Hand-over after the visit to the seedling company

The customer is a young company that raises lettuce and cabbage plants in pressed peat blocks. It wants to lend growers a planter along with the plants, and needs its first machines working on farms next spring. After that it expects 20 a year. It is asking for a four-row automatic transplanter for a tractor's three-point hitch. In one pass the machine lays black film on a formed bed and plants through it.

**Work**
- 40 mm cube blocks come in 540 x 280 mm trays. One worker rides along and feeds all four rows.
- 60 plants a minute in each row. Rows 300 mm apart, plants 250 to 350 mm apart, holes 65 to 75 mm deep.
- Beds are 130 mm high, some 160, with furrows at 1.6 m centres. Expect stones, wet peat and hosing down.
- Film is 1,400 mm wide on 1,500 mm cores of 2 or 3 inch bore, in rolls up to 200 mm across. A spare roll rides along.
- The platform carries a 100 kg worker and 40 kg of seedlings. The worker must be able to stop the planting.

**Tractor**
- ISO 730 category 2: lower pins 28 mm, 825 mm apart; top pin 25.4 mm; mast 610 mm.
- ISO 500 type 1 power take-off, 35 mm, six splines, 540 r/min.
- Growers' tractors differ, so we may use no tractor hydraulics or electrics. Five hours' planting without refuelling or recharging.
- At most 650 kg and 2.2 m wide. It must stand safely when unhitched.

**Money and making**
The works cost should stay under €20,000 a machine. We build it in our own steel fabrication and machine shop, with two fitters. There is no money for moulds or casting patterns, and growers' first complaints will bring changes.

## Design

## What the bed and the rate demand

Sixty plants a minute at 250 mm spacing means 0.25 m/s and one second for each plant. Four rows need 240 blocks a minute. The soil's push on a planting tip is taken as 65 N. A stone pushes far harder, so each row must give way alone.

The frame must follow the bed, not the tractor. At work the lower links float, and the top pin has 35 mm of free slot each way.

## Piercing film without tearing it

A towed opener would slit the film from end to end. A duckbill on a rotor pierces it, opens at depth and rises round the plant. The crank is 140 mm. At 70 mm depth the tip is in the soil for 60° either side of the bottom.

| Choice | Option | At the brief's limits | Verdict |
|---|---|---|---|
| Duckbills a row | one, 60 r/min | tip sweeps about 160 mm along the film | torn film |
| | two, 30 r/min | about 75 mm | taken |
| | three, 20 r/min | about 15 mm | 12 duckbills instead of 8; dropped to save cost |
| Keeping them upright | parallel cranks | two cups in line pass dead points | out |
| | five equal gears | sealed in grease | taken |
| Pickers | one for all rows | 0.25 s a block; its strokes need 0.84 s | out |
| | one a row | 1 s a block | taken |
| Rotor drive | four motors | each must be timed to the ground | dearer |
| | ground wheel and chain | spacing follows the wheel | taken |

## From belt to hole

Each row has a belt that holds 26 blocks (1,066 / 40). It steps until the first block meets a fence, then backs the queue off by 8 mm. Tongs lift the block, carry it 200 mm forward and drop it down a chute.

A tumbling cube measures 40 x √3 = 69 mm, so the chute's throat is 72 x 76. The duckbill's funnel is 64 x 72 at its narrowest, against 57 across a face. A block on its corner can still lodge in it; if tests show that, the funnel must widen.

The strokes take 0.10 + 0.25 + 0.07 s each way, 0.84 s in all, because the lift's upper half runs with the transfer.

## Giving way to stones

Each rotor trails on a 12.7 mm arm that pivots about the main shaft's own axis, so its chain keeps its centres. Over a stone the tip rises by more than 45 mm. A friction clutch in each row slips at 30 N m, which is 30 / 0.14 = 214 N along the bed when the tip is at its lowest.

## Holding depth

The frame rests on two wheels in the furrows and on a 152 mm roller that lays the film 360 mm ahead of the rotors. The roller's bearings slide 10 mm each way. With the axle 1,600 mm behind the roller and the rotors at 1,240, that moves the tips by 7.8 mm, for depths of 62 to 78. Slots in the wheel arms let the wheels down 50 mm for higher beds.

## Force needed and force available

| Axis | Needs | Has |
|---|---|---|
| Rotor | 65 N x 0.14 m = 9.1 N m | 30 N m at the clutch |
| Ground wheel | all four rows pushing at once: 36.4 x 40/16 = 91 N m, or 455 N at the tyre | about 1.4 kN of wheel load, an estimate; the grip of 455 / 1,400 = 0.33 is to be tested on wet soil |
| Main shaft | 4 x 30 = 120 N m if every row slips | 160 N m tooth clutch; 58 MPa in torsion and 83 in bending beside the ground chain, 130 together against C45's 305 |
| Belt | 2.6 kg of blocks at friction 0.5: 13 N | 1.6 N m / 22.2 mm = 72 N |
| Transfer | about 2 kg to 0.8 m/s | 80 N, reached in 8 mm |
| Lift | about 15 N | 160 N |
| Grip | closes by travel, to 35 mm on a 40 mm block | 60 N |

The rotor chains can be put on about 45° apart to spread the rows' pushes, but a clutch that slips undoes it.

Each duckbill's tip load turns its gear: 214 N x 170 mm / 35 mm is about 1.04 kN on a tooth when the clutch slips with the tip at its lowest. That gives about 100 MPa in the root. Near the film the crank's lever is only half as long, so both can double. The key's side sees 240 MPa, and twice that would crush the soft gear's keyway: a lower clutch setting or a second key must be worked out before release.

The platform hangs on two arms of the hangers' 50.8 mm tube. All 1,400 N on a rear corner puts about 75 MPa into the nearer arm, against 235, and a jolt on the move can double that to 150. Arms of 38 mm tube, with 6.3 cm³ of section modulus instead of 13.4, would see 160 at rest and 320 in a jolt.

## Twenty a year without moulds

| Pieces | Material | Process | What it asks |
|---|---|---|---|
| Frame, platform | S235, with S355 in the legs, hitch plates and other highly loaded parts | sawn tube, laser-cut plate, welded | mostly square cuts, plates that wrap the tube |
| Row housings | S355 plate 4.76, S235 skins 1.9 | laser-cut, folded | flat developments |
| Swing arms | S355, 12.7 | laser-cut | flat shape; fitted holes drilled |
| Rotor case, lid | 6061-T6 | milled | all seats in one set-up |
| Gears | C45 | hobbed | one tooth form for all 20 |
| Funnels; jaws | 304; hardened 420 | laser-cut, folded | bends clear of the holes |
| Tong fingers | hardened 420 | laser-cut, folded | flat lever, one fold |
| Conveyor sides | 5052 | laser-cut, folded | folding alloy |
| Roll cones, chain slippers | acetal | turned | round forms |
| Chutes | PETG | printed | a taper that needs no support |

The price aim also favours bought air cylinders with plain end stops over servo axes, and one station design used four times.

Bought parts include wheels, discs, bearings, chains, clutches, cylinders, valves, gearmotors, compressor and battery.

## Air, current and the stop button

A picking cycle sweeps about 175 cm³, the rods' own volume included. At 6 bar absolute that is 1.05 L, or 250 L/min for four rows. The compressor on the power take-off gives 400.

A 24 V, 40 Ah battery feeds four row boards in a box on the rear beam's front face. One cable runs from each board to a valve island on its row, where the motor and switches plug in. Moving tubes are clipped at the middle of the transfer stroke.

The stop button opens the main shaft's clutch, vents the air and sounds a horn. Releasing it starts nothing.

## Building and servicing

1. Weld and coat the frame, carriage, housings and platform.
2. Clamp on the wheel carriage; fit the wheels and the control box.
3. Build rotors on the bench, then fill the housings.
4. Clamp the housings to the toolbar and thread the hexagon main shaft through from the right.
5. Add conveyors, tongs, battery and air supply, then the platform, laying roller, discs, stands and film.

Five screws free the ground chain's lid, which bares the change sprocket.

## Check against the brief

| Target | Verdict |
|---|---|
| 60 plants a minute a row | 0.84 s of strokes in 1 s; to be tested |
| One worker for four rows | to be tested: at full rate, a strip of 13 blocks every 3.3 s |
| Rows 300 apart | met by setting; first set at 345, 280 and 280 |
| Plants 250 to 350 apart | about 200 to 400 with 50 to 25 teeth; wheel slip to be tested |
| Holes 65 to 75 deep | met by setting: 62 to 78; how far wheels and roller sink is to be tested |
| Beds 130 to 160, furrows at 1.6 m | met: up to 180 with the frame level; track 1,594 |
| Film in use | met: 200 mm rolls, both cores |
| Spare roll | met: 200 mm rolls on stepped cones like the working roll's, as plain ones hold only a 2 inch core; 17 clear of the housings and 16 of the headstock, which a seat 59 lower and 21 further forward would foul by 5 |
| 100 + 40 kg on the platform | met for strength: 75 MPa in the arm at rest, 150 in a jolt, against 235; a seat or rail for the worker is missing |
| Hitch and power take-off | met: lower pins 28, 825 apart, top pin 25.4, mast 610; 35 mm shaft with six splines |
| Five hours on a charge | met with a new battery: 40 Ah / 7 A = 5.7 h; replace it once it holds under 7 x 5 = 35 Ah |
| 650 kg | 500 kg by estimate; to be weighed |
| 2.2 m wide | met: 1,932 over the film holders |
| Stands unhitched | met on firm, level ground: two folding stands 1,548 ahead of the wheels, with most of the weight between |
| Stop from the platform | met for the pickers; the rotors lose their drive, but a duckbill in the soil can still turn them until the tractor halts |
| Stones, wet peat, hosing down | to be tested |
| No tractor hydraulics or electrics | met: power take-off and own battery |
| No moulds or patterns | met |
| €20,000 | not costed; to be priced before release |
| Own shop, two fitters, first machines next spring | not shown: shop hours, and who hobs, hardens and prints, must be settled |

Weak spots that stay open, the first two until the customer has agreed to them:
- The 75 mm sweep at 250 spacing lengthens the hole in the film.
- The slots in the tong fingers need grease daily.
- A rotor that drops off a stone lands with about 2 kN, an estimate still to be tested; its buffer and seat must be sized for that.

One that bars delivery: rotors and their chains run open, with the rotor axes 1.04 m ahead of the platform but the duckbills sweeping to about 0.8 m from it, within a leaning worker's reach. No machine may go out until fixed mesh guards close them off at both sides and behind the press wheels, down to just above the seedlings, also while the soil turns them after a stop; they add weight and slow the clearing of stones.

That need is missed: the model doesn't have the guards. Nor does it have a seat or rail to keep the worker on the platform, which must be added too. Still to be worked out are a way through the guards for the rows' cables and air tubes, a way round the air receiver and the ground chain's guard, and a lower edge that lets the seedlings pass but keeps an arm from the duckbills.

design.py (build123d, millimetres) builds the pieces and their assembly, and ends with product, the parts list, where each made piece names the folder of its shop programs. Part 1 of 5:

FILE: design.py
"""Four-row transplanter for substrate-block seedlings in mulched beds, carried on a tractor's three-point hitch.

x is across the bed, y is the way of travel, z is up; the origin is on the furrow floor under the wheel axle.
"""
from collections import defaultdict
from contextlib import contextmanager
from math import acos, asin, atan2, cos, degrees, hypot, pi, radians, sin, tan

from build123d import *


# ---------------------------------------------------------------- sizes
# Stock sheet and plate
THIN, SKIN, SHEET, STRAP, PLATE, THICK, HEAVY, SLAB = 1.52, 1.9, 2.66, 3.04, 4.76, 6.35, 9.53, 12.7
BEND = {PLATE: 8, THICK: 10, HEAVY: 16}  # inside radii of flanges in thick or strong plate, EN 10025
PITCH = {3: 0.5, 4: 0.7, 5: 0.8, 6: 1, 8: 1.25, 10: 1.5, 12: 1.75, 16: 2}
CLEAR = {3: 3.4, 4: 4.5, 5: 5.5, 6: 6.6, 8: 9, 10: 11, 12: 13.5, 16: 17.5}
CLINCH_HOLE, STANDOFF_HOLES = 5.4, {3: 4.2, 4: 7.1}  # for self-clinching nuts and standoffs
TIGHT, LEAD_IN = 0.02, 0.5  # interference of bearing and pin seats (N7) and key seats (P9), and the chamfer at a seat's mouth
WASHERS = {6: (6.4, 12, 1.6), 8: (8.4, 16, 1.6), 12: (13, 24, 2.5)}  # ISO 7089
VENT = 4.5  # lets air and water out of a welded tube

# Rows, as the stations are set on the toolbar, and how each one stands
ROWS = (-470, -125, 155, 435)
ROW_MIDDLES, ROW_SET = (-445, -145, 180, 455), 25  # each row can be set so far to either side of its middle, to within 270 of the next
LIFTED = (0, 75, 100, 0)
ROTOR_ANGLES = (144, 150, 156, 144)  # first duckbill, forward from the top

# Main frame
BEAM, BEAM_WALL, BEAM_HALF = 76.2, 6.35, 825
BEAM_REAR, BEAM_Z = 250, 668
BEAM_Y, BEAM_FRONT = BEAM_REAR + BEAM / 2, BEAM_REAR + BEAM
BEAM_TOP, BEAM_UNDER = BEAM_Z + BEAM / 2, BEAM_Z - BEAM / 2
TOOLBAR_REAR = 1510
TOOLBAR_Y, TOOLBAR_FRONT = TOOLBAR_REAR + BEAM / 2, TOOLBAR_REAR + BEAM
TUBE, BAR, STRUT, WALL, STRUT_WALL = 50.8, 38.1, 25.4, 3, 2
SIDE_X = 697
SIDE_IN, SIDE_OUT = SIDE_X - TUBE / 2, SIDE_X + TUBE / 2
CROSS_Y, CROSS_Z = 500, 660
CORNER, CORNER_X, CORNER_TOP, CORNER_BOLT = 44.45, 776, 1035, 24
COUPLING_X = 696

# Rack and film rolls
RACK_Y, RACK_Z, RACK_SLOPE = 299, 771, 4
RACK_X, RAIL_LENGTH, RACK_POST_X = 712, 1150, 705
RACK_POST_YS = (480, 1350)
ROLL_ARM_AT, ROLL_ARM_END = 1130, 935
SPARE_ROLL = (1191, 246)  # along and above the rack; a full roll, 200 across, clears housings and headstock by 16
WORK_ROLL = (1790, 360)  # y and z of the roll that is being laid, which may be 200 across
ROLL_D, FILM_HALF, ROLL_HALF, ROLL_PLATE_X = 76, 700, 750, 889
CORE_BORE, CORE_D = 50.8, 60  # a 2 inch core
CONE_D, CONE_TIP, CONE_LENGTH, CONE_X = 62, 48, 130, 849  # each cone enters the core by 31
CONE_STEP_AT, CONE_STEP, CONE_STEP_LENGTH = 34, (74, 80), 15  # the step seats a 3 inch core
JOURNAL_D, JOURNAL_LENGTH, THIN_NUT = 12, 60, 8
SPINDLE_THREAD, SCREW_THREAD, TOMMY_D, TOMMY_AT, TOMMY_LENGTH = 58, 145, 6, 10, 80
BRAKE_D, BRAKE_FLANGE, FELT, FELT_GAP = 50, 4, 4, 3.4  # the roll screw presses the far cone on the felt

# Laying roller. It rolls the film onto the bed ahead of the duckbills, and carries the frame's front, which gauges their depth
BED_Z, LAYER_Y, LAYER_D, LAYER_WALL, LAYER_HALF = 130, 1600, 152.4, 2, 690
LAYER_Z, LAYER_LEG_X = BED_Z + LAYER_D / 2, 721
LAYER_SET = 10

# Headstock: ISO 730 category 2
HITCH_SPAN, HITCH_PIN, TOP_PIN, MAST = 825, 28, 25.4, 610
HITCH_Y, HITCH_Z, HITCH_T = 1960, 550, 19.05  # the pins stand 63 ahead of the power take-off's stub
TOP_PIN_Y, TOP_FLOAT = 1820, 35  # at work the lower links float and the top pin is free in its slots: the tractor may pitch by 3 degrees each way
HEAD_X, HEAD_FOOT, HEAD_TOP = 200, 560, 1118
HEAD_Y, HEAD_FRONT = TOOLBAR_FRONT + BEAM / 2, TOOLBAR_FRONT + BEAM
HEAD_GUSSET_TOP, HEAD_GUSSET_FOOT, HEAD_GUSSET_RIM, HEAD_GUSSET_TOE = 238, 102, 17, 10  # above and below the toolbar's middle
LUG_GAP, LINCH_D, LINCH_AT, TOP_LINCH_AT = 52, 12, 55, 80
PUMP_Z, PUMP_BOLTS, PUMP_PLATE_BOLTS = 680, (55, 55), (HEAD_X, 90)
PUMP_VEE = 35

# Parking stands, which fold up under the toolbar
STAND_X, STAND_DROP, STAND_LENGTH, STAND_TAIL, STAND_FOOT = 820, 32, 595, 20, 90
STAND_Z, STAND_HALF = BEAM_UNDER - STAND_DROP, BAR / 2 + 0.75
STAND_PIVOT_D, STAND_PIN_D, STAND_PIN_AT, STAND_STOP_D, STAND_STOP_AT = 12, 10, 65, 8, 45
STAND_PIN_FREE = 57  # drawn so far, the pin has left the leg
STAND_STOPS = [(-STAND_STOP_AT, (BAR + STAND_STOP_D) / 2), ((BAR + STAND_STOP_D) / 2, -STAND_STOP_AT)]

# Wheel carriage
TRACK, TYRE_D, TYRE_W, RIM_D = 1594, 400, 150, 204
AXLE_Z = TYRE_D / 2
LEG_X, LEG_FOOT, LEG_TOP = 672, 295, BEAM_UNDER - SLAB
LEG_IN, LEG_OUT = LEG_X - BAR / 2, LEG_X + BAR / 2
LEG_BOLT_XS, LEG_BOLT_SPAN, LEG_BOLT_LENGTH = (658, 738), BEAM + 11, 105
LOWER_BAR_Z, BRACE_X = 410, 545
ARM_BOLT_ZS, DEPTH_SET = (320, 450), (0, 50)
LEG_SLEEVE_D, CHAIN_SET = 19, 5  # the hubs slide so far each way along the ground chain
HUB_X, HUB_LENGTH, HUB_PCD, HUB_SPACER = LEG_OUT + SLAB, 69, 82, 35
AXLE_D, AXLE_IN, AXLE_OUT, WHEEL_PIN_X, SPROCKET_PIN_X = 25, 625, 847, 827, 651
GUARD_X, GUARD_W, GUARD_D, GUARD_TOP, GUARD_LIP = 775, 250, 300, 422, 18
STAY_BOLTS = [(-35, 85), (35, 85)]  # from the wheel axle

# Platform
DECK_W, DECK_REAR, DECK_TOP, DECK_LIP = 1200, -290, 322, 40
DECK_FRONT = BEAM_REAR - TUBE
DECK_D, DECK_Y = DECK_FRONT - DECK_REAR, (DECK_FRONT + DECK_REAR) / 2
HANGER_X, HANGER_FOOT, HANGER_TOP = 310, 258, 650
HANGER_BOLT_Y, HANGER_BOLT_Z = 215, HANGER_TOP + TUBE / 2
SADDLE_TOP, SADDLE_LEG = HANGER_TOP + TUBE + 2 + PLATE, 52
MARKER_XS, MARKER_Y, MARKER_LENGTH = (-430, 495), -150, 112
HANGER_STOP = (BEAM - BAR) / 2  # fills the gap to the lower bar
PARKING_X = 565  # where the hose's free end is plugged
CRATE, CRATE_AT = (600, 420, 200), (-70, -15)

# Covering discs, which cut the foot of the bed outside the film, and the wheels that pin its edges ahead of the duckbills and ahead of the discs
DISC_D, DISC_ANGLE, DISC_Y, DISC_Z, SHANK_D = 260, 30, 600, 135, 25.4
DISC_SOCKET_D, DISC_SOCKET_H, DISC_SET_BOLTS = 46, 64, (17, 47)
SHANK_X, SHANK_TOP = SIDE_OUT + DISC_SOCKET_D / 2, 765  # long enough to let the discs down by 75
EDGE_D, EDGE_W, EDGE_TOE, EDGE_Z, EDGE_REACH = 200, 50, 5, 115, 130  # toed out to stretch the film
EDGE_YS = {"front": 1400, "rear": 850}

# Ground drive: ISO 606 08B chain, five plants to a turn of the wheel, 251 apart; 50 to 25 teeth at the wheel give 200 to 400
LINK, LINK_HALF, CHAIN_ROLLER = 12.7, 5.9, 8.5
WHEEL_TEETH, SHAFT_TEETH, ROTOR_TEETH = 40, 16, 20
GROUND_CHAIN_X, HEX, SHAFT_ENDS = -625, 22.225, (-668, 620)
SPROCKET_SPIGOT, SPROCKET_FLANGE, SPROCKET_BOLTS, SPROCKET_HUB = (36, 6), (80, 10), 62, (50, 36)  # the change sprocket's seat
CLUTCH_D, CLUTCH_FROM, CLUTCH_COIL, CLUTCH_HUB, CLUTCH_BOLT = 82, 21, (45.5, 68), (44, 80), (56, 60)  # inboard of the chain; the bolt holds the coil
FLANGE_BOLTS, INSERT_SCREW, SLIPPER_D, SLIPPER_THROW, SLIPPER_LENGTH = 38, 24.5, 50, 8, 47
SLIPPER_Y, ENCODER_SCREW = 1290, 25
CHAIN_GUARD_X, CHAIN_GUARD_W, CHAIN_GUARD_REAR, CHAIN_GUARD_FRONT, CHAIN_GUARD_BEND = 637, 25, 116, 46, 4  # it takes 50 teeth
GUARD_REAR_BOLT, GUARD_FRONT_BOLT, GUARD_SPACER = (215, 45), 82, (15.875, 3)  # from the wheel axle, and behind the main shaft
GUARD_SLIDE, GUARD_SLOT, GUARD_SLOT_SLOPE = 14, (3, -20), 25  # with the wheel let right down, its axle lies so much further back in the guard

# A station. Its own places are x from the row, u ahead of the rotor's axis and v above it.
ROTOR_Y, ROTOR_Z = 1240, 370
HOUSING_LEFT, HOUSING_RIGHT = 62, 157
WALL_X = HOUSING_RIGHT - PLATE
BAND_W = WALL_X - HOUSING_LEFT - SKIN
REAR_U, FRONT_U, FOOT_V, TOP_V = -215, TOOLBAR_REAR - ROTOR_Y - SLAB, -200, 740
CREST = [(REAR_U, 520), (-155, 660), (-25, TOP_V), (65, TOP_V), (FRONT_U, 520)]  # the front corner leaves room for a full spare roll
SEAM_U, PANEL_V = 40, 235
BULGE_U, BULGE_VS = -232, (300, 120)  # the back steps out, clear of the lifted rotor
ARCH = [(FRONT_U, -101, 20), (190, -101, 20), (45, 20, 40), (-20, 85, 25), (-78, 85, 25), (-78, FOOT_V, 15)]  # the plate's lower edge
TUBE_WINDOW = (92, 480, 40, 60)  # x, v, width, height
HOOD_W, HOOD_REACH, HOOD_FALL, HOOD_ENDS, HOOD_SCREWS = 65, 55, 5, (18, 85), [(x, 73) for x in (82, 107)]  # up the steep facet
OIL_PLUG = (-35, 603)
CLAMP_V, CLAMP_H, CLAMP_BOLT_XS, CLAMP_BOLT_V, CLAMP_STRAP = BEAM_Z - ROTOR_Z, 136, (98, 136), 44, 19.05
CLAMP_TONGUE, LEDGE, LEDGE_LENGTH, LEDGE_XS = 75, 15.875, 25, (78, 151)
PANEL_POSTS = [(-180, 270), (220, 410), (20, 705)]
SHAFT_U, SHAFT_V, CHAIN_X = 204, 226, 108  # suits 68 links to the rotor and 264 to the wheel
SHAFT_Y, SHAFT_Z = ROTOR_Y + SHAFT_U, ROTOR_Z + SHAFT_V
LUG_REAR, LUG_TOP = 52, 72  # from the main shaft

# Swing arm. The rotor trails from the main shaft's axis, and over a stone its tip rises by 49 and gives way rearward
SWING, SWING_W, SWING_ENDS, SWING_FLANGE = 11, 44, (56, 64), 3
SWING_X = WALL_X - SWING_FLANGE - SLAB
SWING_JOURNAL, SWING_BORE, SWING_BUSH_D, SWING_BOSS_D, SWING_BOSS_W = 40, 29, 46, 60, 37
SWING_GROOVE = (37.5, 1.85)  # DIN 471
SWING_GROOVE_AT = SLAB + SWING_FLANGE + SWING_BOSS_W + 0.3
SWING_POST, SWING_POST_D, SWING_SLOT = 220, 12, 16  # from the main shaft
SWING_BUFFER, SWING_OVER = 160, 5.5  # from the main shaft; the slot lets the arm sink so many degrees into its buffer
BUFFER_X, BUFFER_D, BUFFER_H, BUFFER_STUD, BUFFER_SQUEEZE = 146, 40, 40, (8, 23), 3  # spring and weight squeeze it so far
BUFFER_SEAT, BUFFER_WINDOW = 44.45, (60, 66)  # the window has room for the rubber to bulge, and for its stud to be screwed in
SWING_SPRING_D, SWING_WIRE, SWING_COILS, SWING_FREE, SWING_SPAN = 28, 4, 32, 179, 212  # 290 to 540 N: the tip lifts at 410 N, and takes 600 at most
SWING_HOOK = (SWING_POST_D + SWING_WIRE) / 2
SWING_FITTED = SWING_SPAN + 2 * SWING_HOOK
ROTOR_SLIPPER_AT, ROTOR_SLIPPER_LENGTH = 215, 36  # from the rotor's axis

# Rotor: five equal gears in a row keep the duckbills upright
MODULE, TEETH, GEAR_W, GEAR_ROOM, BACKLASH = 2, 35, 14, 16, 0.15
GEAR_STEP = MODULE * TEETH
CRANK = 2 * GEAR_STEP
CASE_X, CASE_W, CASE_FLOOR, GEAR_POCKET, SEAT_LIP = 53, 90, 12, 77, 2
CASE_H = CASE_FLOOR + GEAR_ROOM
LID_X, LID_OUT = CASE_X + CASE_H, CASE_X + CASE_H + CASE_FLOOR
PIVOT_D, PIVOT_SEAT, PIVOT_W, SEAL_D = 17, 35, 10, 30.5  # 6003 bearings
PIVOT_IN, PIVOT_OUT, GEAR_X = CASE_X + SEAT_LIP, LID_OUT - SEAT_LIP, CASE_X + CASE_FLOOR + GEAR_ROOM / 2
KEY, KEY_LENGTH, KEY_SUNK, KEYWAY_TO = 5, 14, 3, 10.8  # DIN 6885
IDLER_PIN, IDLER_BORE, FLOAT = 10, 14, 0.2  # the lid's seats are so much deeper than their bearings
IDLER_BUSH, IDLER_RECESS = 16, (20, 2 * FLOAT)  # the recess in the lid leaves the longest bush its end float
LID_SCREWS = [(a * 1.5 * GEAR_STEP, b * 36) for a in (-1, 1) for b in (-1, 1)]
SPROCKET_PCD, AXLE_PCD = 48, 38
CAM_T, CAM_BASE, CAM_LOBE, CAM_NOSE, CAM_DWELL = 12, 25, 41.5, 15, (45, 75)
CAM_SCREWS, CAM_SINK = [(24 * cos(radians(a)), 24 * sin(radians(a))) for a in (35, 85)], 9.2

# Duckbill, from its axle
CUP_HALF, CUP_MOUTH, CUP_THROAT = 32, (62, 50), (36, -16)  # 64 x 72 at its narrowest; the block measures 57 across a face
FLARE_HALF, FLARE_AT, FLARE_LENGTH, FLARE_ANGLE = 44, 35, 16, 30  # the cheeks open to 80 at the mouth, wider than the chute
CUP_FLANGE, SKIRT = (43, 4), (-17, -72)
JAW_T, JAW_HALF, JAW_PIVOT, JAW_PEG, JAW_OPEN = STRAP, 36, (47, -38), (58, -70), 21
JAW_OUT, JAW_BUSH, BUSH_BODY, BUSH_FLANGE = JAW_HALF + JAW_T, 8, 3, 1
JAW_PIN_GRIP, JAW_PIN_LENGTH = 78.5, 82
BLADE_TOP, BLADE_TIP, BLADE_FOLD, BEVEL = (39, -74), (0.15, -170), 56, 25
FOLLOWER_D, KNUCKLE_D, KNUCKLE_HOLE, JAW_BEND = 13, 15, 7, 1.5 * JAW_T
NECK = [(9, -36.4, 4), (2, -36.4), (2, -24.6), (10, -22.5, 10), (22, -15, 10)]  # 13 deep behind the knuckle, and clear of the axle's flange
ROLLER_PIN_D, ROLLER_AT, ROLLER_W, CLIP_GROOVE = 6, 2, 6, (5, 0.8)  # DIN 6799
GROOVE_AT = ROLLER_AT + ROLLER_W + 0.3
KNUCKLE = (0, -CAM_BASE - FOLLOWER_D / 2)
SPRING_D, SPRING_WIRE, SPRING_COILS, SPRING_FREE, SPRING_SPAN = 16, 2.3, 32, 99, 2 * JAW_PEG[0]  # 88 N shut, 160 N open
PEG_D, PEG_SEAT = 6, 11
SPRING_HOOK = (PEG_D + SPRING_WIRE) / 2
SPRING_FITTED = SPRING_SPAN + 2 * SPRING_HOOK

# Picker
TRANSFER, LIFT, GRIP = 200, 100, 35
SLIDE_U, SLIDE_V, SLIDE_LENGTH, SLIDE_T, TABLE_T = -195, 430, 360, 28, 12
SLIDE_SCREWS = [(SLIDE_U + u, SLIDE_V + v) for u in (15, SLIDE_LENGTH - 15) for v in (-20, 20)]
TABLE_U, TABLE_X = SLIDE_U + (SLIDE_LENGTH - TRANSFER) / 2, WALL_X - SLIDE_T - TABLE_T
LIFT_T, LIFT_FOOT, LIFT_BODY, LIFT_TOP, LIFT_SCREW = 21, 352, 157, 525, 20
LIFT_X = TABLE_X - LIFT_T / 2
TONG_U, TONG_V, TONG_W = -186, 605, 74
TONG_PIVOT, TONG_PIN, TONG_SLANT, FINGER_LENGTH, FINGER_GAP = (42, -82), (48, -22), 2.4, 207, 35
FINGER_BEND = 1.5 * SKIN
FINGER_PIVOT, FINGER_BOSS, FINGER_SEAT = (6, 12), 12, 10  # an ISO 7379 shoulder, and the boss that runs on it
TONG_SCREW_X, TONG_SCREW_ZS = 27, (-63, -43)
GRIP_SIDE, GRIP_TOP, GRIP_BODY, GRIP_SCREWS, CROSSHEAD = 29, -68, 62, [(-11, -76), (11, -106)], 12.7
CHUTE_U, CHUTE_TOP, CHUTE_FOOT, CHUTE_SCREWS = -5, 375, 248, [(-66, 358), (66, 358)]
CHUTE_WALL, CHUTE_MOUTH, CHUTE_THROAT, CHUTE_LIP, CHUTE_TAPER = 2.7, 55, (36, 38), 34, 46  # 72 x 76 inside; the block measures 69 from corner to corner
ISLAND_X, ISLAND_V, ISLAND_SCREW = 108, 410, 36
LIFT_CLIP, GRIP_CLIP = (12, 294), (-50, 398)  # the tubes are clipped to the panel at the middle of their stroke, inside and outside
P_CLIP_BORE, P_CLIP_D, P_CLIP_W, P_CLIP_TAB, P_CLIP_RISE, P_CLIP_DROP = 8.5, 12.5, 9, 1, 6.5, 12  # DIN 3016 P-clip, which hangs below its screw
P_CLIP_SCREWS = [(u, v + P_CLIP_DROP) for u, v in (LIFT_CLIP, GRIP_CLIP)]
ARM_NECK, FINGER_ROOM = (-12, 20), 25  # ISO 13854 gap between the lift arm and its window

# Conveyor, from its tail roller
BELT_Y, BELT_Z, BELT_SLOPE, BELT_LENGTH = -10, 884, 8, 1068
BELT_W, BELT_T, ROLLER_D, GUIDE_H = 48, 1.5, 44.45, 44
TAIL_AXLE_D, SPACER_D, BED_WALL, BED_SLEEVE, BED_HOLE = 12.7, 15.875, 2, (9.525, 1.2), 9.7
TAKE_UP, JACK_X, JACK_Y = (-12, 8), 38, -27  # the tail axle's travel, and the tabs whose bolts draw it back
SADDLE_AT, TIE_ATS, SPACER_ATS = 280, (60, 600), (915, 965)
BLOCK, BACK_OFF = 40, 8  # the belt backs the queue off before a block is lifted
MOTOR_PCD, FENCE_AT, FENCE_D, FENCE_LENGTH, FENCE_Z = 28, BELT_LENGTH + 26, 19.05, 28, 37
EYE_Z, EYE_NOSE = 56, 8  # the eye looks over the fence, through 20 of open air
GUIDE_END = FENCE_AT - FENCE_LENGTH - BLOCK - 11
POST_D, SOCKET_D, SOCKET_H, SOCKET_BOLT, SADDLE_DROP = 12.7, 30, 30, 18, 38
FOOT_SLOT_Y, FOOT_BOLT = 34, 15

# Press wheels
PRESS_PIVOT, PRESS_STOP, PRESS_PEG, PRESS_SWING = (-175, -125), 50, 75, 26
PRESS_AT_WORK = 11  # degrees off its stop, on a bed 130 high
PRESS_BOSS_D, PRESS_BOSS_W, PRESS_BUSH_D, PRESS_FLANGE = 28, 36, 20, 2
PRESS_FACE = HOUSING_RIGHT + PRESS_FLANGE + HEAVY
PRESS_STUB = HEAVY + PRESS_FLANGE + PRESS_BOSS_W + 0.6
PRESS_SPRING_D, PRESS_WIRE, PRESS_COILS, PRESS_FREE, PRESS_SPAN, PRESS_POST_D = 22, 3, 33, 134, 177, 8  # 190 to 310 N
PRESS_HOOK = (PRESS_POST_D + PRESS_WIRE) / 2
PRESS_FITTED = PRESS_SPAN + 2 * PRESS_HOOK
PRESS_U, YOKE_V, YOKE_W, STOP_D, STOP_SLOT = -340, -65, 50, 10, 13
PRESS_D, PRESS_CENTRE, PRESS_CAMBER, PRESS_HUB = 150, (55, -198), 10, 21

# Control box, and the shelves for battery and air
BOX_W, BOX_H, BOX_D, BOX_Z, BOX_BOLT_X, LID_LIP = 544, 192, 100, 622, 200, 20
GASKET, LID_GAP, LID_PLAY = 6, 4, 1  # the foam is squeezed by a third
LID_POSTS = [(a * 170, b * 77) for a in (-1, 1) for b in (-1, 1)]
BOARD, BOARD_T, BOARD_XS, BOARD_Y, STANDOFF = (100, 80), 1.6, (-135, -25, 85, 195), 25, 10
BOARD_CORNER, SUPPLY_PLUG, ROW_PLUG, PLUG_H = 2, (-22, -32), (0, 28), 10
BOARD_HOLES = [(a * 45, b * 35) for a in (-1, 1) for b in (-1, 1)]
BATTERY_GLAND, ENCODER_GLAND, CLUTCH_GLAND, BUTTON_GLAND, END_GLAND, GLAND_AT = -240, -215, -190, -80, 60, 60
PANEL_D, MAIN_SWITCH_AT, HORN_AT = 22, (-66, 45), (-24, 45)
CONTACTOR_AT, CONTACTOR_SCREW, FUSE_AT, FUSE_SPAN, SHORT_STANDOFF = (-235, -30), 36, (-249, 30), 50, 6
BUTTON_X, BUTTON_RISE, BUTTON_BOX, BUTTON_STEP, BUTTON_SCREW = 15, 55, (68, 134, 53), 42, 35  # the stop button stands 600 over the platform
BATTERY, BATTERY_PLUG, BATTERY_PAD, STRAP_BOLT_Y = (138.6, 260, 160), (-40, 105), 6, 151
SHELF_X, SHELF_Y, SHELF_HOLES = 602, 810, [(a * 42, b * 120) for a in (-1, 1) for b in (-1, 1)]
SHELF_BOLT_Y, REGULATOR_SCREW, TANK_X, TANK_Z, TANK_D = 110, 45, 635, 525, 160

RIGHT, LEFT, AHEAD, BACK, UP, DOWN = (1, 0, 0), (-1, 0, 0), (0, 1, 0), (0, -1, 0), (0, 0, 1), (0, 0, -1)
SIDES = (-1, 1)
ON_BASE = (Align.CENTER, Align.CENTER, Align.MIN)
CUT = Mode.SUBTRACT


# ---------------------------------------------------------------- features
def facing(origin, way, across=None):
    """A place whose z points along way."""
    across = across or (AHEAD if abs(Vector(way).X) > 0.99 else Vector(RIGHT) - Vector(way) * Vector(way).X)
    return Plane(origin, x_dir=across, z_dir=way).location


def upright(x, y=0, z=0):
    """The place of a plate that is drawn as seen from the right, with its left face at x."""
    return facing((x, y, z), RIGHT)


def polar(radius, angle):
    return radius * cos(radians(angle)), radius * sin(radians(angle))


def ring_of(pcd, count=3, first=0):
    return [polar(pcd / 2, first + k * 360 / count) for k in range(count)]


def outline(*corners):
    """A polygon; a corner (x, y, r) is rounded."""
    with BuildSketch() as shape:
        area = sum(a[0] * b[1] - a[1] * b[0] for a, b in zip(corners, corners[1:] + corners[:1]))
        Polygon(*[c[:2] for c in (corners if area > 0 else corners[::-1])], align=None)
        for x, y, r in (c for c in corners if len(c) == 3):
            fillet(shape.vertices().sort_by_distance((x, y, 0))[0], r)
    return shape.sketch


def rounded(x0, x1, y0, y1, r):
    return outline((x0, y0, r), (x1, y0, r), (x1, y1, r), (x0, y1, r))


def strip(points, t):
    """The edge of a folded sheet that lies to the left of these points, with inside radii of one thickness."""
    turns = [(b[0] - a[0]) * (c[1] - b[1]) - (b[1] - a[1]) * (c[0] - b[0]) for a, b, c in zip(points, points[1:], points[2:])]
    ways = [(Vector(b) - Vector(a)).normalized() for a, b in zip(points, points[1:])]
    lefts = [Vector(-w.Y, w.X) for w in ways]
    mitres = [lefts[0], *((a + b) / (1 + a.dot(b)) for a, b in zip(lefts, lefts[1:])), lefts[-1]]
    other = [tuple(Vector(p) + m * t)[:2] for p, m in zip(points, mitres)]
    near = [(*p, 2 * t if turn > 0 else t) for p, turn in zip(points[1:], turns)]
    far = [(*p, t if turn > 0 else 2 * t) for p, turn in zip(other[1:], turns)]
    return outline(points[0], *near, points[-1], other[-1], *far[::-1], other[0])


def lip(a, b, t, height=0, base=Plane.XY, r=0):
    """Folds a flange up from the edge a to b of a sheet that lies on base, to the left of that edge; r: the inside radius, if not t."""
    r = r or t
    with BuildSketch() as section:
        with Locations((0, r + t)):
            Circle(r + t)
            Circle(r, mode=CUT)
        Rectangle(r + t, r + t, align=Align.MIN, mode=Mode.INTERSECT)
        if height:
            with Locations((r, r + t)):
                Rectangle(t, height - r - t, align=Align.MIN)
    a, b = (base.from_local_coords(p) for p in (a, b))
    along = (b - a).normalized()
    extrude(Plane(a, x_dir=along.cross(base.z_dir), z_dir=-along) * section.sketch, (b - a).length, dir=along)


def pan(w, d, t, height, edges=(0, 1, 2, 3), shut=False):
    """A sheet of w x d over its flanges, which stand up from the -y, +x, +y and -x edges; shut: they meet at the corners."""
    x, y = w / 2 - 2 * t, d / 2 - 2 * t
    corners = [(-x, -y), (x, -y), (x, y), (-x, y)]
    extrude(outline(*corners), t)
    for k in edges:
        a, b = Vector(corners[k]), Vector(corners[(k + 1) % 4])
        relief = (b - a).normalized() * t / 2
        lip(a + relief, b - relief, t, height)
    for s in SIDES if shut else ():
        block(-x - t + 0.2, x + t - 0.2, s * (y + 1.5 * t) - t / 2, s * (y + 1.5 * t) + t / 2, 2.5 * t, height)
        block(s * (x + 1.5 * t) - t / 2, s * (x + 1.5 * t) + t / 2, -d / 2, d / 2, 2.5 * t, height)


def tube(w, h, wall, start, end):
    with BuildSketch(Plane.XY.offset(start)) as section:
        RectangleRounded(w, h, 1.5 * wall)
        RectangleRounded(w - 2 * wall, h - 2 * wall, 0.5 * wall, mode=CUT)
    extrude(section.sketch, end - start)


def block(x0, x1, y0, y1, z0, z1, mode=Mode.ADD):
    with Locations((x0, y0, z0)):
        Box(x1 - x0, y1 - y0, z1 - z0, align=Align.MIN, mode=mode)


def rod(d, start, way, length, mode=Mode.ADD):
    with Locations(facing(start, way)):
        Cylinder(d / 2, length, align=ON_BASE, mode=mode)


def bore(d, starts, way, depth):
    with Locations(*[facing(p, way) for p in starts]):
        Cylinder(d / 2, depth, align=ON_BASE, mode=CUT)


def pierce(d, spots, t):
    bore(d, [(*p, 0) for p in spots], UP, t)


def lead_in(d, mouths, way):
    with Locations(*[facing(p, way) for p in mouths]):
        Cone(d / 2 + LEAD_IN, d / 2 - LEAD_IN, 2 * LEAD_IN, align=ON_BASE, mode=CUT)


def blind_hole(d, start, way, depth):
    """A drilled hole with the point of a 118 degree drill."""
    section = outline((0, 0), (d / 2, 0), (d / 2, depth), (0, depth + d / 2 / tan(radians(59))))
    place = facing(start, way)
    revolve(place * (Plane.XZ * section), Axis(start, way), mode=CUT)


def blind_thread(d, start, way, depth):
    blind_hole(d - PITCH[d], start, way, depth + 3 * PITCH[d])
    bore(d, [start], way, depth)


def slot(a, b, w, t):
    with BuildSketch() as shape:
        SlotCenterPoint((Vector(a) + Vector(b)) / 2, b, w)
    extrude(shape.sketch, t, mode=CUT)


def turn(*profile):
    """Revolves corners (diameter, z) about z."""
    revolve(Plane.XZ * outline(*[(d / 2, z, *r) for d, z, *r in profile]), Axis.Z)


def hexagon(flats, start, end, mode=Mode.ADD):
    with BuildSketch(Plane.XY.offset(start)) as shape:
        RegularPolygon(flats / 2, 6, major_radius=False)
    extrude(shape.sketch, end - start, mode=mode)


def key_seat(z):
    """A round-ended keyway on the +x side of a 17 mm axle."""
    with BuildSketch(Plane.YZ.offset(PIVOT_D / 2 - KEY_SUNK)) as shape:
        with Locations((0, z)):
            SlotOverall(KEY_LENGTH, KEY - TIGHT, rotation=90)
    extrude(shape.sketch, KEY, mode=CUT)


# ---------------------------------------------------------------- places that follow from the sizes
RACK = Pos(0, RACK_Y, RACK_Z) * Rot(RACK_SLOPE, 0, 0)
BELT = Pos(0, BELT_Y - ROTOR_Y, BELT_Z - ROTOR_Z) * Rot(-BELT_SLOPE, 0, 0)  # in a station
FACET_SLOPE = degrees(atan2(CREST[1][1] - CREST[0][1], CREST[1][0] - CREST[0][0]))
FACET = Pos(0, *CREST[0]) * Rot(FACET_SLOPE, 0, 0)  # the housing's steep rear facet


def point(place, x=0, y=0, z=0):
    return tuple((place * Pos(x, y, z)).position)


def pitch_radius(teeth):
    return LINK / 2 / sin(pi / teeth)


GROUND_SPAN = hypot(SHAFT_Y, SHAFT_Z - AXLE_Z)
GROUND_SLOPE = degrees(atan2(SHAFT_Z - AXLE_Z, SHAFT_Y))
SLACK_SLOPE = radians(GROUND_SLOPE) - asin((pitch_radius(WHEEL_TEETH) - pitch_radius(SHAFT_TEETH)) / GROUND_SPAN)
SLIPPER_Z = AXLE_Z + (SLIPPER_Y + SLIPPER_THROW) * tan(SLACK_SLOPE) + (pitch_radius(WHEEL_TEETH) - LINK_HALF - SLIPPER_D / 2) / cos(SLACK_SLOPE)
GROUND_LINE = upright(GROUND_CHAIN_X, 0, AXLE_Z) * Rot(0, 0, GROUND_SLOPE)  # x runs from the wheel's axle to the main shaft
SWING_LENGTH, SWING_SLOPE = hypot(SHAFT_U, SHAFT_V), degrees(atan2(SHAFT_V, SHAFT_U))
SWING_LINE = upright(SWING_X) * Rot(0, 0, SWING_SLOPE)  # in a station: x runs from the rotor's axis to the main shaft
SWING_ANCHOR = point(SWING_LINE, SWING_LENGTH - SWING_POST, -SWING_SPAN)[1:]
BUFFER_FOOT = (SWING_LENGTH - SWING_BUFFER, BUFFER_SQUEEZE - BUFFER_H - SWING_W / 2)  # along and across the swing arm
BUFFER = SWING_LINE * facing((*BUFFER_FOOT, BUFFER_X - SWING_X), AHEAD)
FLANGE_SPOTS = [(s * FLANGE_BOLTS, 0) for s in SIDES]
SPACER_SPOTS = [point(BELT, 0, y)[1:] for y in SPACER_ATS]
SADDLE_Y, SADDLE_Z = point(Pos(0, ROTOR_Y, ROTOR_Z) * BELT, 0, SADDLE_AT)[1:]
POST_LENGTH = round(SADDLE_Z - SADDLE_DROP - BEAM_TOP - THICK, 1)
BLADE_WAY = (Vector(BLADE_TIP) - Vector(BLADE_TOP)).normalized()
BLADE_LENGTH = (Vector(BLADE_TIP) - Vector(BLADE_TOP)).length
TOE_ANGLE = degrees(atan2(KNUCKLE[1] - JAW_PIVOT[1], JAW_PIVOT[0]))


# ---------------------------------------------------------------- main frame
def make_rear_beam():
    with BuildPart() as part:
        tube(BEAM, BEAM, BEAM_WALL, -BEAM_HALF + STRAP, BEAM_HALF - STRAP)
        bore(6, [(BEAM / 2, 0, s * BOX_BOLT_X) for s in SIDES], LEFT, BEAM_WALL)
        bore(6, [(SADDLE_Y + FOOT_SLOT_Y - BEAM_Y, BEAM / 2, x + s * FOOT_BOLT) for x in ROW_MIDDLES for s in SIDES], BACK, BEAM_WALL)
        bore(12, [(0, BEAM / 2, COUPLING_X)], BACK, BEAM_WALL)
    return part.part


def make_beam_cap():
    with BuildPart() as part:
        half = BEAM / 2 - 1.5
        extrude(rounded(-half, half, -half, half, 8), STRAP)
    return part.part


def make_toolbar():
    with BuildPart() as part:
        tube(BEAM, BEAM, BEAM_WALL, -ROLL_PLATE_X, ROLL_PLATE_X)
        bore(VENT, [(0, -BEAM / 2, 0)], AHEAD, BEAM_WALL)
        bore(6, [(-BEAM / 2, SHAFT_Z + CLUTCH_BOLT[1] - BEAM_Z, GROUND_CHAIN_X + CLUTCH_BOLT[0])], RIGHT, BEAM_WALL)
    return part.part


def make_side_member():
    with BuildPart() as part:
        tube(TUBE, BEAM, BEAM_WALL, 0, TOOLBAR_REAR - BEAM_FRONT)
        bore(6, [(0, BEAM / 2, SHELF_Y + s * SHELF_BOLT_Y - BEAM_FRONT) for s in SIDES], BACK, BEAM_WALL)
    return part.part


def make_cross_tube():
    with BuildPart() as part:
        tube(BAR, BAR, BEAM_WALL, -SIDE_IN, SIDE_IN)
        bore(6, [(0, -BAR / 2, s * BRACE_X) for s in SIDES], AHEAD, BEAM_WALL)
    return part.part


def make_corner_post():
    """An open tube, with a bolt and a drain at its foot."""
    with BuildPart() as part:
        tube(CORNER, CORNER, BEAM_WALL, 0, CORNER_TOP - BEAM_TOP)
        bore(6, [(0, -CORNER / 2, CORNER_BOLT)], AHEAD, BEAM_WALL)
        bore(VENT, [(0, CORNER / 2, 10)], BACK, BEAM_WALL)
    return part.part


def make_rack_bar():
    with BuildPart() as part:
        tube(BAR, BAR, WALL, -RACK_X - BAR / 2, RACK_X + BAR / 2)
    return part.part


def make_rack_rail():
    with BuildPart() as part:
        tube(BAR, BAR, WALL, BAR / 2, RAIL_LENGTH)
    return part.part


def rack_post_height(y):
    return RACK_Z + (y - RACK_Y) * tan(radians(RACK_SLOPE)) - BAR / 2 / cos(radians(RACK_SLOPE)) - BEAM_TOP


def rack_post(y):
    with BuildPart() as part:
        tube(STRUT, STRUT, STRUT_WALL, 0, rack_post_height(y) + STRUT)
        split(bisect_by=Plane(Pos(0, 0, rack_post_height(y)) * Rot(RACK_SLOPE, 0, 0)), keep=Keep.BOTTOM)
        bore(VENT, [(0, STRUT / 2, 25)], BACK, STRUT_WALL)
    return part.part


def make_rear_rack_post():
    return rack_post(RACK_POST_YS[0])


def make_front_rack_post():
    return rack_post(RACK_POST_YS[1])


def make_roll_arm():
    with BuildPart() as part:
        tube(BAR, BAR, WALL, RACK_X - BAR / 2, ROLL_ARM_END)
    return part.part


ROLL_PLATE_HOLE = (SPARE_ROLL[0] - ROLL_ARM_AT, SPARE_ROLL[1] - 1.5 * BAR)
FILM_HANGER_HOLE = (WORK_ROLL[0] - TOOLBAR_Y, WORK_ROLL[1] - BEAM_Z)


def make_roll_plate():
    """Stands on the roll arm and leans forward to the spare roll's spindle."""
    y, z = ROLL_PLATE_HOLE
    with BuildPart() as part:
        extrude(outline((-BAR / 2, 0), (BAR / 2, 0), (BAR / 2, -BAR), (BAR, -BAR, 5), (y + 40, z + 5, 20), (y - 18, z + 35, 15), (-BAR / 2, 25, 10)), SLAB)
        pierce(16, [(y, z)], SLAB)
    return part.part


def make_film_hanger():
    """Closes the toolbar's end and carries the roll that is being laid"""
    (y, z), half = FILM_HANGER_HOLE, BEAM / 2 + 6
    with BuildPart() as part:
        extrude(outline((-half, half, 8), (-half, -half, 30), (y - 8, z - 36, 15), (y + 36, z - 2, 15), (half, half, 8)), SLAB)
        pierce(16, [(y, z)], SLAB)
    return part.part


CONE_FLARE = (CONE_D - CONE_TIP) / (CONE_LENGTH - 6)


def make_stepped_cone():
    """Its nose centres a 2 inch core, and its step a 3 inch one"""
    (small, large), step_at, hole = CONE_STEP, CONE_LENGTH - CONE_STEP_AT, JOURNAL_D + 0.5
    with BuildPart() as part:
        turn((hole, 0), (large, 0), (large, step_at - CONE_STEP_LENGTH), (small, step_at), (CONE_TIP + CONE_FLARE * CONE_STEP_AT, step_at),
             (CONE_TIP, CONE_LENGTH), (0, CONE_LENGTH), (0, JOURNAL_LENGTH + 10), (hole, JOURNAL_LENGTH + 6.2))
    return part.part


def roll_spindle(thread, *collar):
    """The journal stands on z = 0."""
    d = JOURNAL_D + 0.3
    turn((0, -thread), (13, -thread), (16, 1.5 - thread), *collar, (d, 0), (d, JOURNAL_LENGTH - 1), (d - 2, JOURNAL_LENGTH), (0, JOURNAL_LENGTH))


def make_roll_spindle():
    """Its flange carries the felt that brakes the roll."""
    with BuildPart() as part:
        roll_spindle(BRAKE_FLANGE + SPINDLE_THREAD, (16, -BRAKE_FLANGE), (BRAKE_D, -BRAKE_FLANGE), (BRAKE_D, 0))
    return part.part


def make_roll_screw():
    """Runs in its plate's thread: back by 37, its cone leaves the core."""
    with BuildPart() as part:
        roll_spindle(SCREW_THREAD, (16, 0))
        bore(TOMMY_D, [(-8, 0, TOMMY_AT - SCREW_THREAD)], RIGHT, 16)
    return part.part


def make_laying_roller():
    bore_d = LAYER_D - 2 * LAYER_WALL
    with BuildPart() as part:
        turn((bore_d, -LAYER_HALF), (LAYER_D, -LAYER_HALF), (LAYER_D, LAYER_HALF), (bore_d, LAYER_HALF))
    return part.part


def make_laying_roller_end():
    """The flat vents and drains the tube"""
    r = LAYER_D / 2 - LAYER_WALL - 0.1
    with BuildPart() as part:
        rod(2 * r, (0, 0, 0), UP, HEAVY)
        block(r - 3, r, -r, r, 0, HEAVY, CUT)
        hexagon(HEX + 0.3, 0, HEAVY, CUT)
    return part.part


LAYER_STUB = LAYER_LEG_X - 1 - LAYER_HALF + HEAVY


def make_laying_roller_stub():
    with BuildPart() as part:
        hexagon(HEX, 0, LAYER_STUB)
    return part.part


def make_laying_roller_leg():
    """Wraps the toolbar's underside and front; the stand's pivot bolt and lower stop go in through the two windows"""
    y, z, half, foot = LAYER_Y - TOOLBAR_Y, LAYER_Z - BEAM_Z, BEAM / 2, FLANGE_BOLTS + 17
    with BuildPart() as part:
        extrude(outline((half, half - 6), (half, -half), (6 - half, -half), (6 - half, -half - 70, 30), (y - 35, z + 90, 60), (y - foot, z + 35, 20), (y - foot, z - 28, 12),
                        (y + foot, z - 28, 12), (y + foot, z + 35, 20), (y + 35, z + 90, 60), (half + 32, half - 6, 10)), HEAVY)
        for d, (ahead, above) in ((30, (0, 0)), (14, STAND_STOPS[1])):
            pierce(d, [(ahead, STAND_Z + above - BEAM_Z)], HEAVY)
        for along, _ in FLANGE_SPOTS:
            slot((y + along, z - LAYER_SET), (y + along, z + LAYER_SET), CLEAR[8], HEAVY)
    return part.part


PUMP_PLATE_YS = [k * PUMP_PLATE_BOLTS[1] / 3 for k in (-3, -1, 1, 3)]


def make_head_post():
    with BuildPart() as part:
        tube(TUBE, BEAM, BEAM_WALL, 0, HEAD_TOP - TUBE - HEAD_FOOT)
        bore(6, [(0, BEAM / 2, PUMP_Z + y - HEAD_FOOT) for y in PUMP_PLATE_YS], BACK, BEAM_WALL)
    return part.part


def make_head_gusset():
    """Wraps the toolbar behind each head post, and leads the top link's pull into all four of its walls; 6 mm fillet welds on both faces"""
    half, corner = BEAM / 2, 1.5 * BEAM_WALL
    mouth, rim, toe = half + 0.4, half + HEAD_GUSSET_RIM, half - HEAD_GUSSET_TOE
    with BuildPart() as part:
        extrude(outline((half, HEAD_GUSSET_TOP), (toe, HEAD_GUSSET_TOP), (-rim, rim, 30), (-rim, -rim, 20), (toe, -HEAD_GUSSET_FOOT), (half, -HEAD_GUSSET_FOOT)), HEAVY)
        extrude(rounded(-half, BEAM, -mouth, mouth, corner), HEAVY, mode=CUT)
    return part.part


def make_head_bar():
    with BuildPart() as part:
        tube(BEAM, TUBE, BEAM_WALL, -HEAD_X - 35, HEAD_X + 35)
    return part.part


def make_top_lug():
    y, rise, half = TOP_PIN_Y - HEAD_Y, HITCH_Z + MAST - HEAD_TOP, BEAM / 2
    with BuildPart() as part:
        extrude(outline((-half, 0), (half, 0), (half, -45), (half + 22, -45, 6), (y + TOP_FLOAT + 35, rise - 30, 28), (y + TOP_FLOAT + 35, rise + 30, 28), (-half, rise + 30, 28)), HEAVY)
        slot((y - TOP_FLOAT, rise), (y + TOP_FLOAT, rise), TOP_PIN + 0.3, HEAVY)
    return part.part

def make_top_pin():
    with BuildPart() as part:
        turn((0, -8), (31, -8), (33, -7), (33, 0), (TOP_PIN, 0), (TOP_PIN, 94), (TOP_PIN - 6, 99), (0, 99))
        bore(LINCH_D, [(0, TOP_PIN / 2, TOP_LINCH_AT)], BACK, TOP_PIN)
    return part.part


def make_hitch_plate():
    """Wraps the toolbar's front and underside"""
    y, z, half = HITCH_Y - TOOLBAR_Y, HITCH_Z - BEAM_Z, BEAM / 2
    with BuildPart() as part:
        extrude(outline((half, half - 6), (half, -half), (-half + 6, -half), (-half + 6, -half - 45, 10), (y - 20, z - 42, 30), (y + 42, z - 42, 35), (y + 42, z + 25, 30), (half + 45, half - 6, 10)), HITCH_T)
        pierce(HITCH_PIN + 0.4, [(y, z)], HITCH_T)
    return part.part


def make_lower_pin():
    with BuildPart() as part:
        turn((0, -HITCH_T - 8), (36, -HITCH_T - 8), (38, -HITCH_T - 7), (38, -HITCH_T), (HITCH_PIN, -HITCH_T), (HITCH_PIN, 69), (HITCH_PIN - 6, 74), (0, 74))
        bore(LINCH_D, [(0, HITCH_PIN / 2, LINCH_AT)], BACK, HITCH_PIN)
    return part.part


def make_stand_cheek():
    """Drawn from the stand's pivot; it wraps the toolbar's underside and rear"""
    half, top, reach = BEAM / 2, STAND_DROP, STAND_PIN_AT + 20
    with BuildPart() as part:
        extrude(outline((half - 6, top), (-half, top), (-half, top + 40), (-half - 14, top + 40, 6), (-reach, 20, 15), (-reach, -22, 15), (-22, -reach, 15), (half + 4, -reach, 15), (half + 4, top - 14, 6)), HEAVY)
        pierce(STAND_PIVOT_D + 0.5, [(0, 0)], HEAVY)
        pierce(STAND_PIN_D + 0.2, [(-STAND_PIN_AT, 0), (0, -STAND_PIN_AT)], HEAVY)
        pierce(STAND_STOP_D, STAND_STOPS, HEAVY)
    return part.part


def make_stand_leg():
    """Let down, it holds the frame level, with the duckbills 55 or more off the floor"""
    with BuildPart() as part:
        tube(BAR, BAR, WALL, -STAND_TAIL, STAND_LENGTH - THICK)
        bore(STAND_PIVOT_D + 0.2, [(BAR / 2, 0, 0)], LEFT, BAR)
        bore(STAND_PIN_D + 0.2, [(BAR / 2, 0, STAND_PIN_AT)], LEFT, BAR)
    return part.part


def make_stand_foot():
    half = STAND_FOOT / 2
    with BuildPart() as part:
        extrude(rounded(-half, half, -half, half, 12), THICK)
        pierce(8, [(0, 0)], THICK)  # drain
    return part.part


def make_compressor_plate():
    """Bridges the headstock's posts"""
    with BuildPart() as part:
        x, y = PUMP_PLATE_BOLTS
        extrude(rounded(-x - 25, x + 25, -y - 22, y + 22, 12), THICK)
        pierce(CLEAR[6], [(s * x, at) for s in SIDES for at in PUMP_PLATE_YS], THICK)
        pierce(CLEAR[8], [(a * PUMP_BOLTS[0], b * PUMP_BOLTS[1]) for a in SIDES for b in SIDES], THICK)
    return part.part


def make_shelf():
    """Carries the battery on the left, the air receiver and regulator on the right"""
    inner, outer, end = SHELF_X - SIDE_IN + BEND[THICK], SIDE_OUT - SHELF_X, STRAP_BOLT_Y + 14
    with BuildPart() as part:
        extrude(outline((inner, -end), (outer, -end, 10), (outer, end, 10), (inner, end)), THICK)
        lip((inner, end), (inner, -end), THICK, 32, r=BEND[THICK])
        pierce(CLEAR[8], SHELF_HOLES, THICK)
        pierce(CLEAR[6], [(SIDE_X - SHELF_X, s * SHELF_BOLT_Y) for s in SIDES], THICK)
        pierce(6, [(0, s * y) for s in SIDES for y in (REGULATOR_SCREW, STRAP_BOLT_Y)], THICK)
    return part.part


def make_battery_strap():
    """Squeezes the foam pad by a third"""
    y, z, end = BATTERY[1] / 2 + 0.3, BATTERY[2] + BATTERY_PAD * 2 / 3, STRAP_BOLT_Y + 12
    with BuildPart() as part:
        extrude(Plane.YZ * strip([(-end, 0), (-y, 0), (-y, z), (y, z), (y, 0), (end, 0)], STRAP), 20, both=True)
        pierce(CLEAR[6], [(0, s * STRAP_BOLT_Y) for s in SIDES], STRAP)
    return part.part


def make_bearing_hanger():
    """Carries the main shaft's left end and its encoder; the tail carries the chain's guard and slipper"""
    top, (y, z) = BEAM_TOP - SHAFT_Z - 14, (SLIPPER_Y - SHAFT_Y, SLIPPER_Z - SHAFT_Z)
    with BuildPart() as part:
        extrude(outline((55, -40, 10), (55, top, 10), (-90, top, 10), (y - 22, z + 22, 15), (y - 22, z - 22, 15), (y + 22, z - 22, 15)), THICK)
        pierce(38, [(0, 0)], THICK)
        pierce(CLEAR[8], FLANGE_SPOTS, THICK)
        pierce(4, [(0, s * ENCODER_SCREW) for s in SIDES], THICK)
        pierce(6, [(y, z), polar(-GUARD_FRONT_BOLT, GROUND_SLOPE)], THICK)
    return part.part


def make_main_shaft():
    with BuildPart() as part:
        hexagon(HEX, *SHAFT_ENDS)
        blind_thread(6, (0, 0, SHAFT_ENDS[0]), UP, 12)
    return part.part


def slipper(length):
    """An eccentric that is turned against a chain's slack run"""
    with BuildPart() as part:
        turn((0, 0), (SLIPPER_D - 2, 0), (SLIPPER_D, 1), (SLIPPER_D, length - 1), (SLIPPER_D - 2, length), (0, length))
        pierce(CLEAR[6], [(-SLIPPER_THROW, 0)], length)
    return part.part


def make_chain_slipper():
    return slipper(SLIPPER_LENGTH)


def along_chain(y, z):
    """A spot of the machine, measured along and across the ground chain from the wheel's axle."""
    return point(GROUND_LINE.inverse(), 0, y, z)[:2]


def guard_corners(grow=0):
    rear, front = CHAIN_GUARD_REAR + grow, CHAIN_GUARD_FRONT + grow
    bevel = rear * tan(radians(22.5))
    return [(-rear - GUARD_SLIDE, rear), (-rear - GUARD_SLIDE, -bevel), (-bevel - GUARD_SLIDE, -rear), (GROUND_SPAN + front, -front), (GROUND_SPAN + front, front)]


GUARD_POSTS = [(-98, 98), (150, 0), (580, 0), (1010, 0), (GROUND_SPAN - 52, 0)]
GUARD_BOLTS = [along_chain(GUARD_REAR_BOLT[0], AXLE_Z + GUARD_REAR_BOLT[1]), (GROUND_SPAN - GUARD_FRONT_BOLT, 0)]


def make_chain_guard():
    """A tray that holds the whole ground chain and both its sprockets. The slanted slot keeps it centred on the axle when the wheel is set"""
    corners = guard_corners(THIN - CHAIN_GUARD_BEND)
    with BuildPart() as part:
        extrude(outline(*corners), THIN)
        for a, b in zip(corners, corners[1:] + corners[:1]):
            relief = (Vector(b) - Vector(a)).normalized() * THIN / 2
            lip(Vector(a) + relief, Vector(b) - relief, THIN, CHAIN_GUARD_W, r=CHAIN_GUARD_BEND)
        slot((-GUARD_SLIDE, 0), (0, 0), SPROCKET_FLANGE[0] + 22, THIN)
        pierce(SLIPPER_D + 2 * SLIPPER_THROW + 8, [along_chain(SLIPPER_Y, SLIPPER_Z)], THIN)
        pierce(40, [(GROUND_SPAN, 0)], THIN)
        pierce(STANDOFF_HOLES[4], GUARD_POSTS, THIN)
        rear, front = map(Vector, GUARD_BOLTS)
        slot(*[rear + Vector(polar(reach, GUARD_SLOT_SLOPE)) for reach in GUARD_SLOT], CLEAR[8], THIN)
        slot(front - Vector(0, 3), front + Vector(0, 3), CLEAR[6], THIN)
    return part.part


def make_chain_lid():
    """Five screws free it, and it drops away under the platform. It bares the change sprocket and the slipper"""
    with BuildPart() as part:
        extrude(outline(*[(*c, 3) for c in guard_corners(2 * THIN)]), THIN)
        slot((GROUND_SPAN, 0), Vector(GROUND_SPAN, 0) + Vector(polar(CHAIN_GUARD_REAR, 90 - GROUND_SLOPE)), CLUTCH_HUB[0] + 6, THIN)
        pierce(CLEAR[4], GUARD_POSTS, THIN)
    return part.part


GUARD_SPACER_LENGTHS = (LEG_OUT - CHAIN_GUARD_X, SIDE_IN - THICK - CHAIN_GUARD_X)


def guard_spacer(length):
    d, wall = GUARD_SPACER
    with BuildPart() as part:
        turn((d - 2 * wall, 0), (d, 0), (d, length), (d - 2 * wall, length))
    return part.part


def make_guard_spacer():
    return guard_spacer(GUARD_SPACER_LENGTHS[0])


def make_front_guard_spacer():
    return guard_spacer(GUARD_SPACER_LENGTHS[1])


def socket(outside, inside, height, bolt, levels):
    """A sleeve with tapped holes for its set bolts."""
    with BuildPart() as part:
        turn((inside, 0), (outside, 0), (outside, height - 1), (outside - 2, height), (inside, height))
        bore(bolt, [(outside / 2, 0, z) for z in levels], LEFT, outside / 2)
    return part.part


def make_disc_socket():
    return socket(DISC_SOCKET_D, SHANK_D + 0.4, DISC_SOCKET_H, 10, DISC_SET_BOLTS)


def make_post_socket():
    return socket(SOCKET_D, 16, SOCKET_H, 6, [SOCKET_BOLT])


def make_post_foot():
    """Its slot lets the conveyor follow when a row is set"""
    reach = ROW_SET + FOOT_BOLT
    with BuildPart() as part:
        extrude(rounded(-reach - 13, reach + 13, -SOCKET_D / 2 - 2, FOOT_SLOT_Y + 12, 6), THICK)
        slot((-reach, FOOT_SLOT_Y), (reach, FOOT_SLOT_Y), CLEAR[6], THICK)
    return part.part


def make_disc_shank():
    with BuildPart() as part:
        rod(SHANK_D, (0, 0, -22), UP, SHANK_TOP - DISC_Z + 22)
        bore(12.5, [(SHANK_D / 2, 0, 0)], LEFT, SHANK_D)
    return part.part


# ---------------------------------------------------------------- wheel carriage
def make_leg_plate():
    with BuildPart() as part:
        extrude(rounded(-40, BEAM_HALF - 3 - LEG_X, -62, 62, 8), SLAB)
        pierce(CLEAR[10], [(x - LEG_X, s * LEG_BOLT_SPAN / 2) for x in LEG_BOLT_XS for s in SIDES], SLAB)
    return part.part


def make_leg():
    with BuildPart() as part:
        tube(BAR, TUBE, BEAM_WALL, 0, LEG_TOP - LEG_FOOT)
        bore(LEG_SLEEVE_D, [(BAR / 2, 0, z - LEG_FOOT) for z in ARM_BOLT_ZS], LEFT, BAR)
    return part.part


def make_leg_sleeve():
    """Takes the wheel arm's bolt through the leg, which it would crush; welded in its chamfers and dressed flush"""
    d = LEG_SLEEVE_D - 0.2
    with BuildPart() as part:
        turn((CLEAR[12], 0), (d - 2, 0), (d, 1), (d, BAR - 1), (d - 2, BAR), (CLEAR[12], BAR))
    return part.part


def make_leg_gusset():
    with BuildPart() as part:
        extrude(outline((0, 0), (0, -78), (13, -78), (76, -13), (76, 0)), SLAB)
    return part.part


def make_lower_bar():
    with BuildPart() as part:
        tube(BAR, BAR, BEAM_WALL, -LEG_IN, LEG_IN)
        bore(6, [(0, BAR / 2, s * BRACE_X) for s in SIDES], BACK, BEAM_WALL)
    return part.part


def make_brace():
    run, rise = CROSS_Y - BEAM_Y, CROSS_Z - LOWER_BAR_Z - BAR - THICK
    with BuildPart() as part:
        extrude(Plane.YZ * strip([(-16, 0), (26, 0), (run - 24, rise), (run + 16, rise)], THICK), STRUT / 2, both=True)
        bore(CLEAR[6], [(0, 0, 0), (0, run, rise)], UP, THICK)
    return part.part


def make_wheel_arm():
    """The upright slots set the height; those at the hub, whose bolts lie outside the guard, tension the chain, which takes two more links in the top 15"""
    along = Vector(polar(CHAIN_SET, GROUND_SLOPE))
    with BuildPart() as part:
        rear, front, top = BEAM_Y - 40, BEAM_Y + 40, ARM_BOLT_ZS[1] + DEPTH_SET[1] + 18 - AXLE_Z
        extrude(outline((-66, -62, 45), (56, -62, 40), (front, 70, 15), (front, top, 10), (rear, top, 10), (215, 190, 40), (70, 105, 40), (-66, 105, 10)), SLAB)
        pierce(46, [(0, 0)], SLAB)
        for p in ring_of(HUB_PCD):
            slot(Vector(p) - along, Vector(p) + along, CLEAR[8], SLAB)
        pierce(8, [*STAY_BOLTS, GUARD_REAR_BOLT], SLAB)
        for z in ARM_BOLT_ZS:
            slot(*[(BEAM_Y, z - AXLE_Z + rise) for rise in DEPTH_SET], CLEAR[12], SLAB)
    return part.part


def make_wheel_hub():
    """Two 6205 bearings go in from the flange; the wheel arm shuts them in."""
    with BuildPart() as part:
        seat = 30 + HUB_SPACER
        turn((53, 0), (100, 0), (100, 12), (66, 12), (66, HUB_LENGTH - 1), (64, HUB_LENGTH), (44, HUB_LENGTH), (44, seat), (52 - TIGHT, seat), (52 - TIGHT, 0.5))
        pierce(8, ring_of(HUB_PCD), 12)
    return part.part


def make_hub_spacer():
    with BuildPart() as part:
        turn((46, 0), (51.8, 0), (51.8, HUB_SPACER), (46, HUB_SPACER))
    return part.part


def make_wheel_axle():
    with BuildPart() as part:
        d, length = AXLE_D + 0.01, AXLE_OUT - AXLE_IN  # k6 in the 6205 bearings
        turn((0, 0), (d - 2, 0), (d, 1), (d, length - 1), (d - 2, length), (0, length))
        bore(6, [(d / 2, 0, x - AXLE_IN) for x in (WHEEL_PIN_X, SPROCKET_PIN_X)], LEFT, d)
    return part.part


def make_axle_collar():
    with BuildPart() as part:
        turn((AXLE_D + 0.1, 0), (39, 0), (40, 0.5), (40, 14), (33, 14), (33, 28), (AXLE_D + 0.1, 28))
        bore(6, [(0, 20, 7)], BACK, 20)
    return part.part


def make_sprocket_hub():
    """Stays pinned on the left axle; a change sprocket is bolted to its flange"""
    (spigot, seat), (flange, thick), (hub, length), hole = SPROCKET_SPIGOT, SPROCKET_FLANGE, SPROCKET_HUB, AXLE_D + 0.1
    with BuildPart() as part:
        turn((hole, 0), (spigot - 1.1, 0), (spigot - 0.1, 0.5), (spigot - 0.1, seat), (flange, seat), (flange, seat + thick), (hub, seat + thick), (hub, length), (hole, length))
        pierce(8, ring_of(SPROCKET_BOLTS, first=90), seat + thick)
        bore(6, [(hub / 2, 0, SPROCKET_PIN_X - AXLE_IN)], LEFT, hub)
    return part.part


def make_mudguard():
    with BuildPart() as part:
        pan(GUARD_W, GUARD_D, SHEET, GUARD_LIP)
    return part.part


def make_mudguard_stay():
    top = GUARD_TOP - SHEET - AXLE_Z - THICK - BEND[THICK]
    with BuildPart() as part:
        extrude(outline((-52, 68, 8), (52, 68, 8), (130, top - 14), (130, top), (-130, top), (-130, top - 14)), THICK)
        lip((130, top), (-130, top), THICK, 60, r=BEND[THICK])
        pierce(CLEAR[8], STAY_BOLTS, THICK)
    return part.part
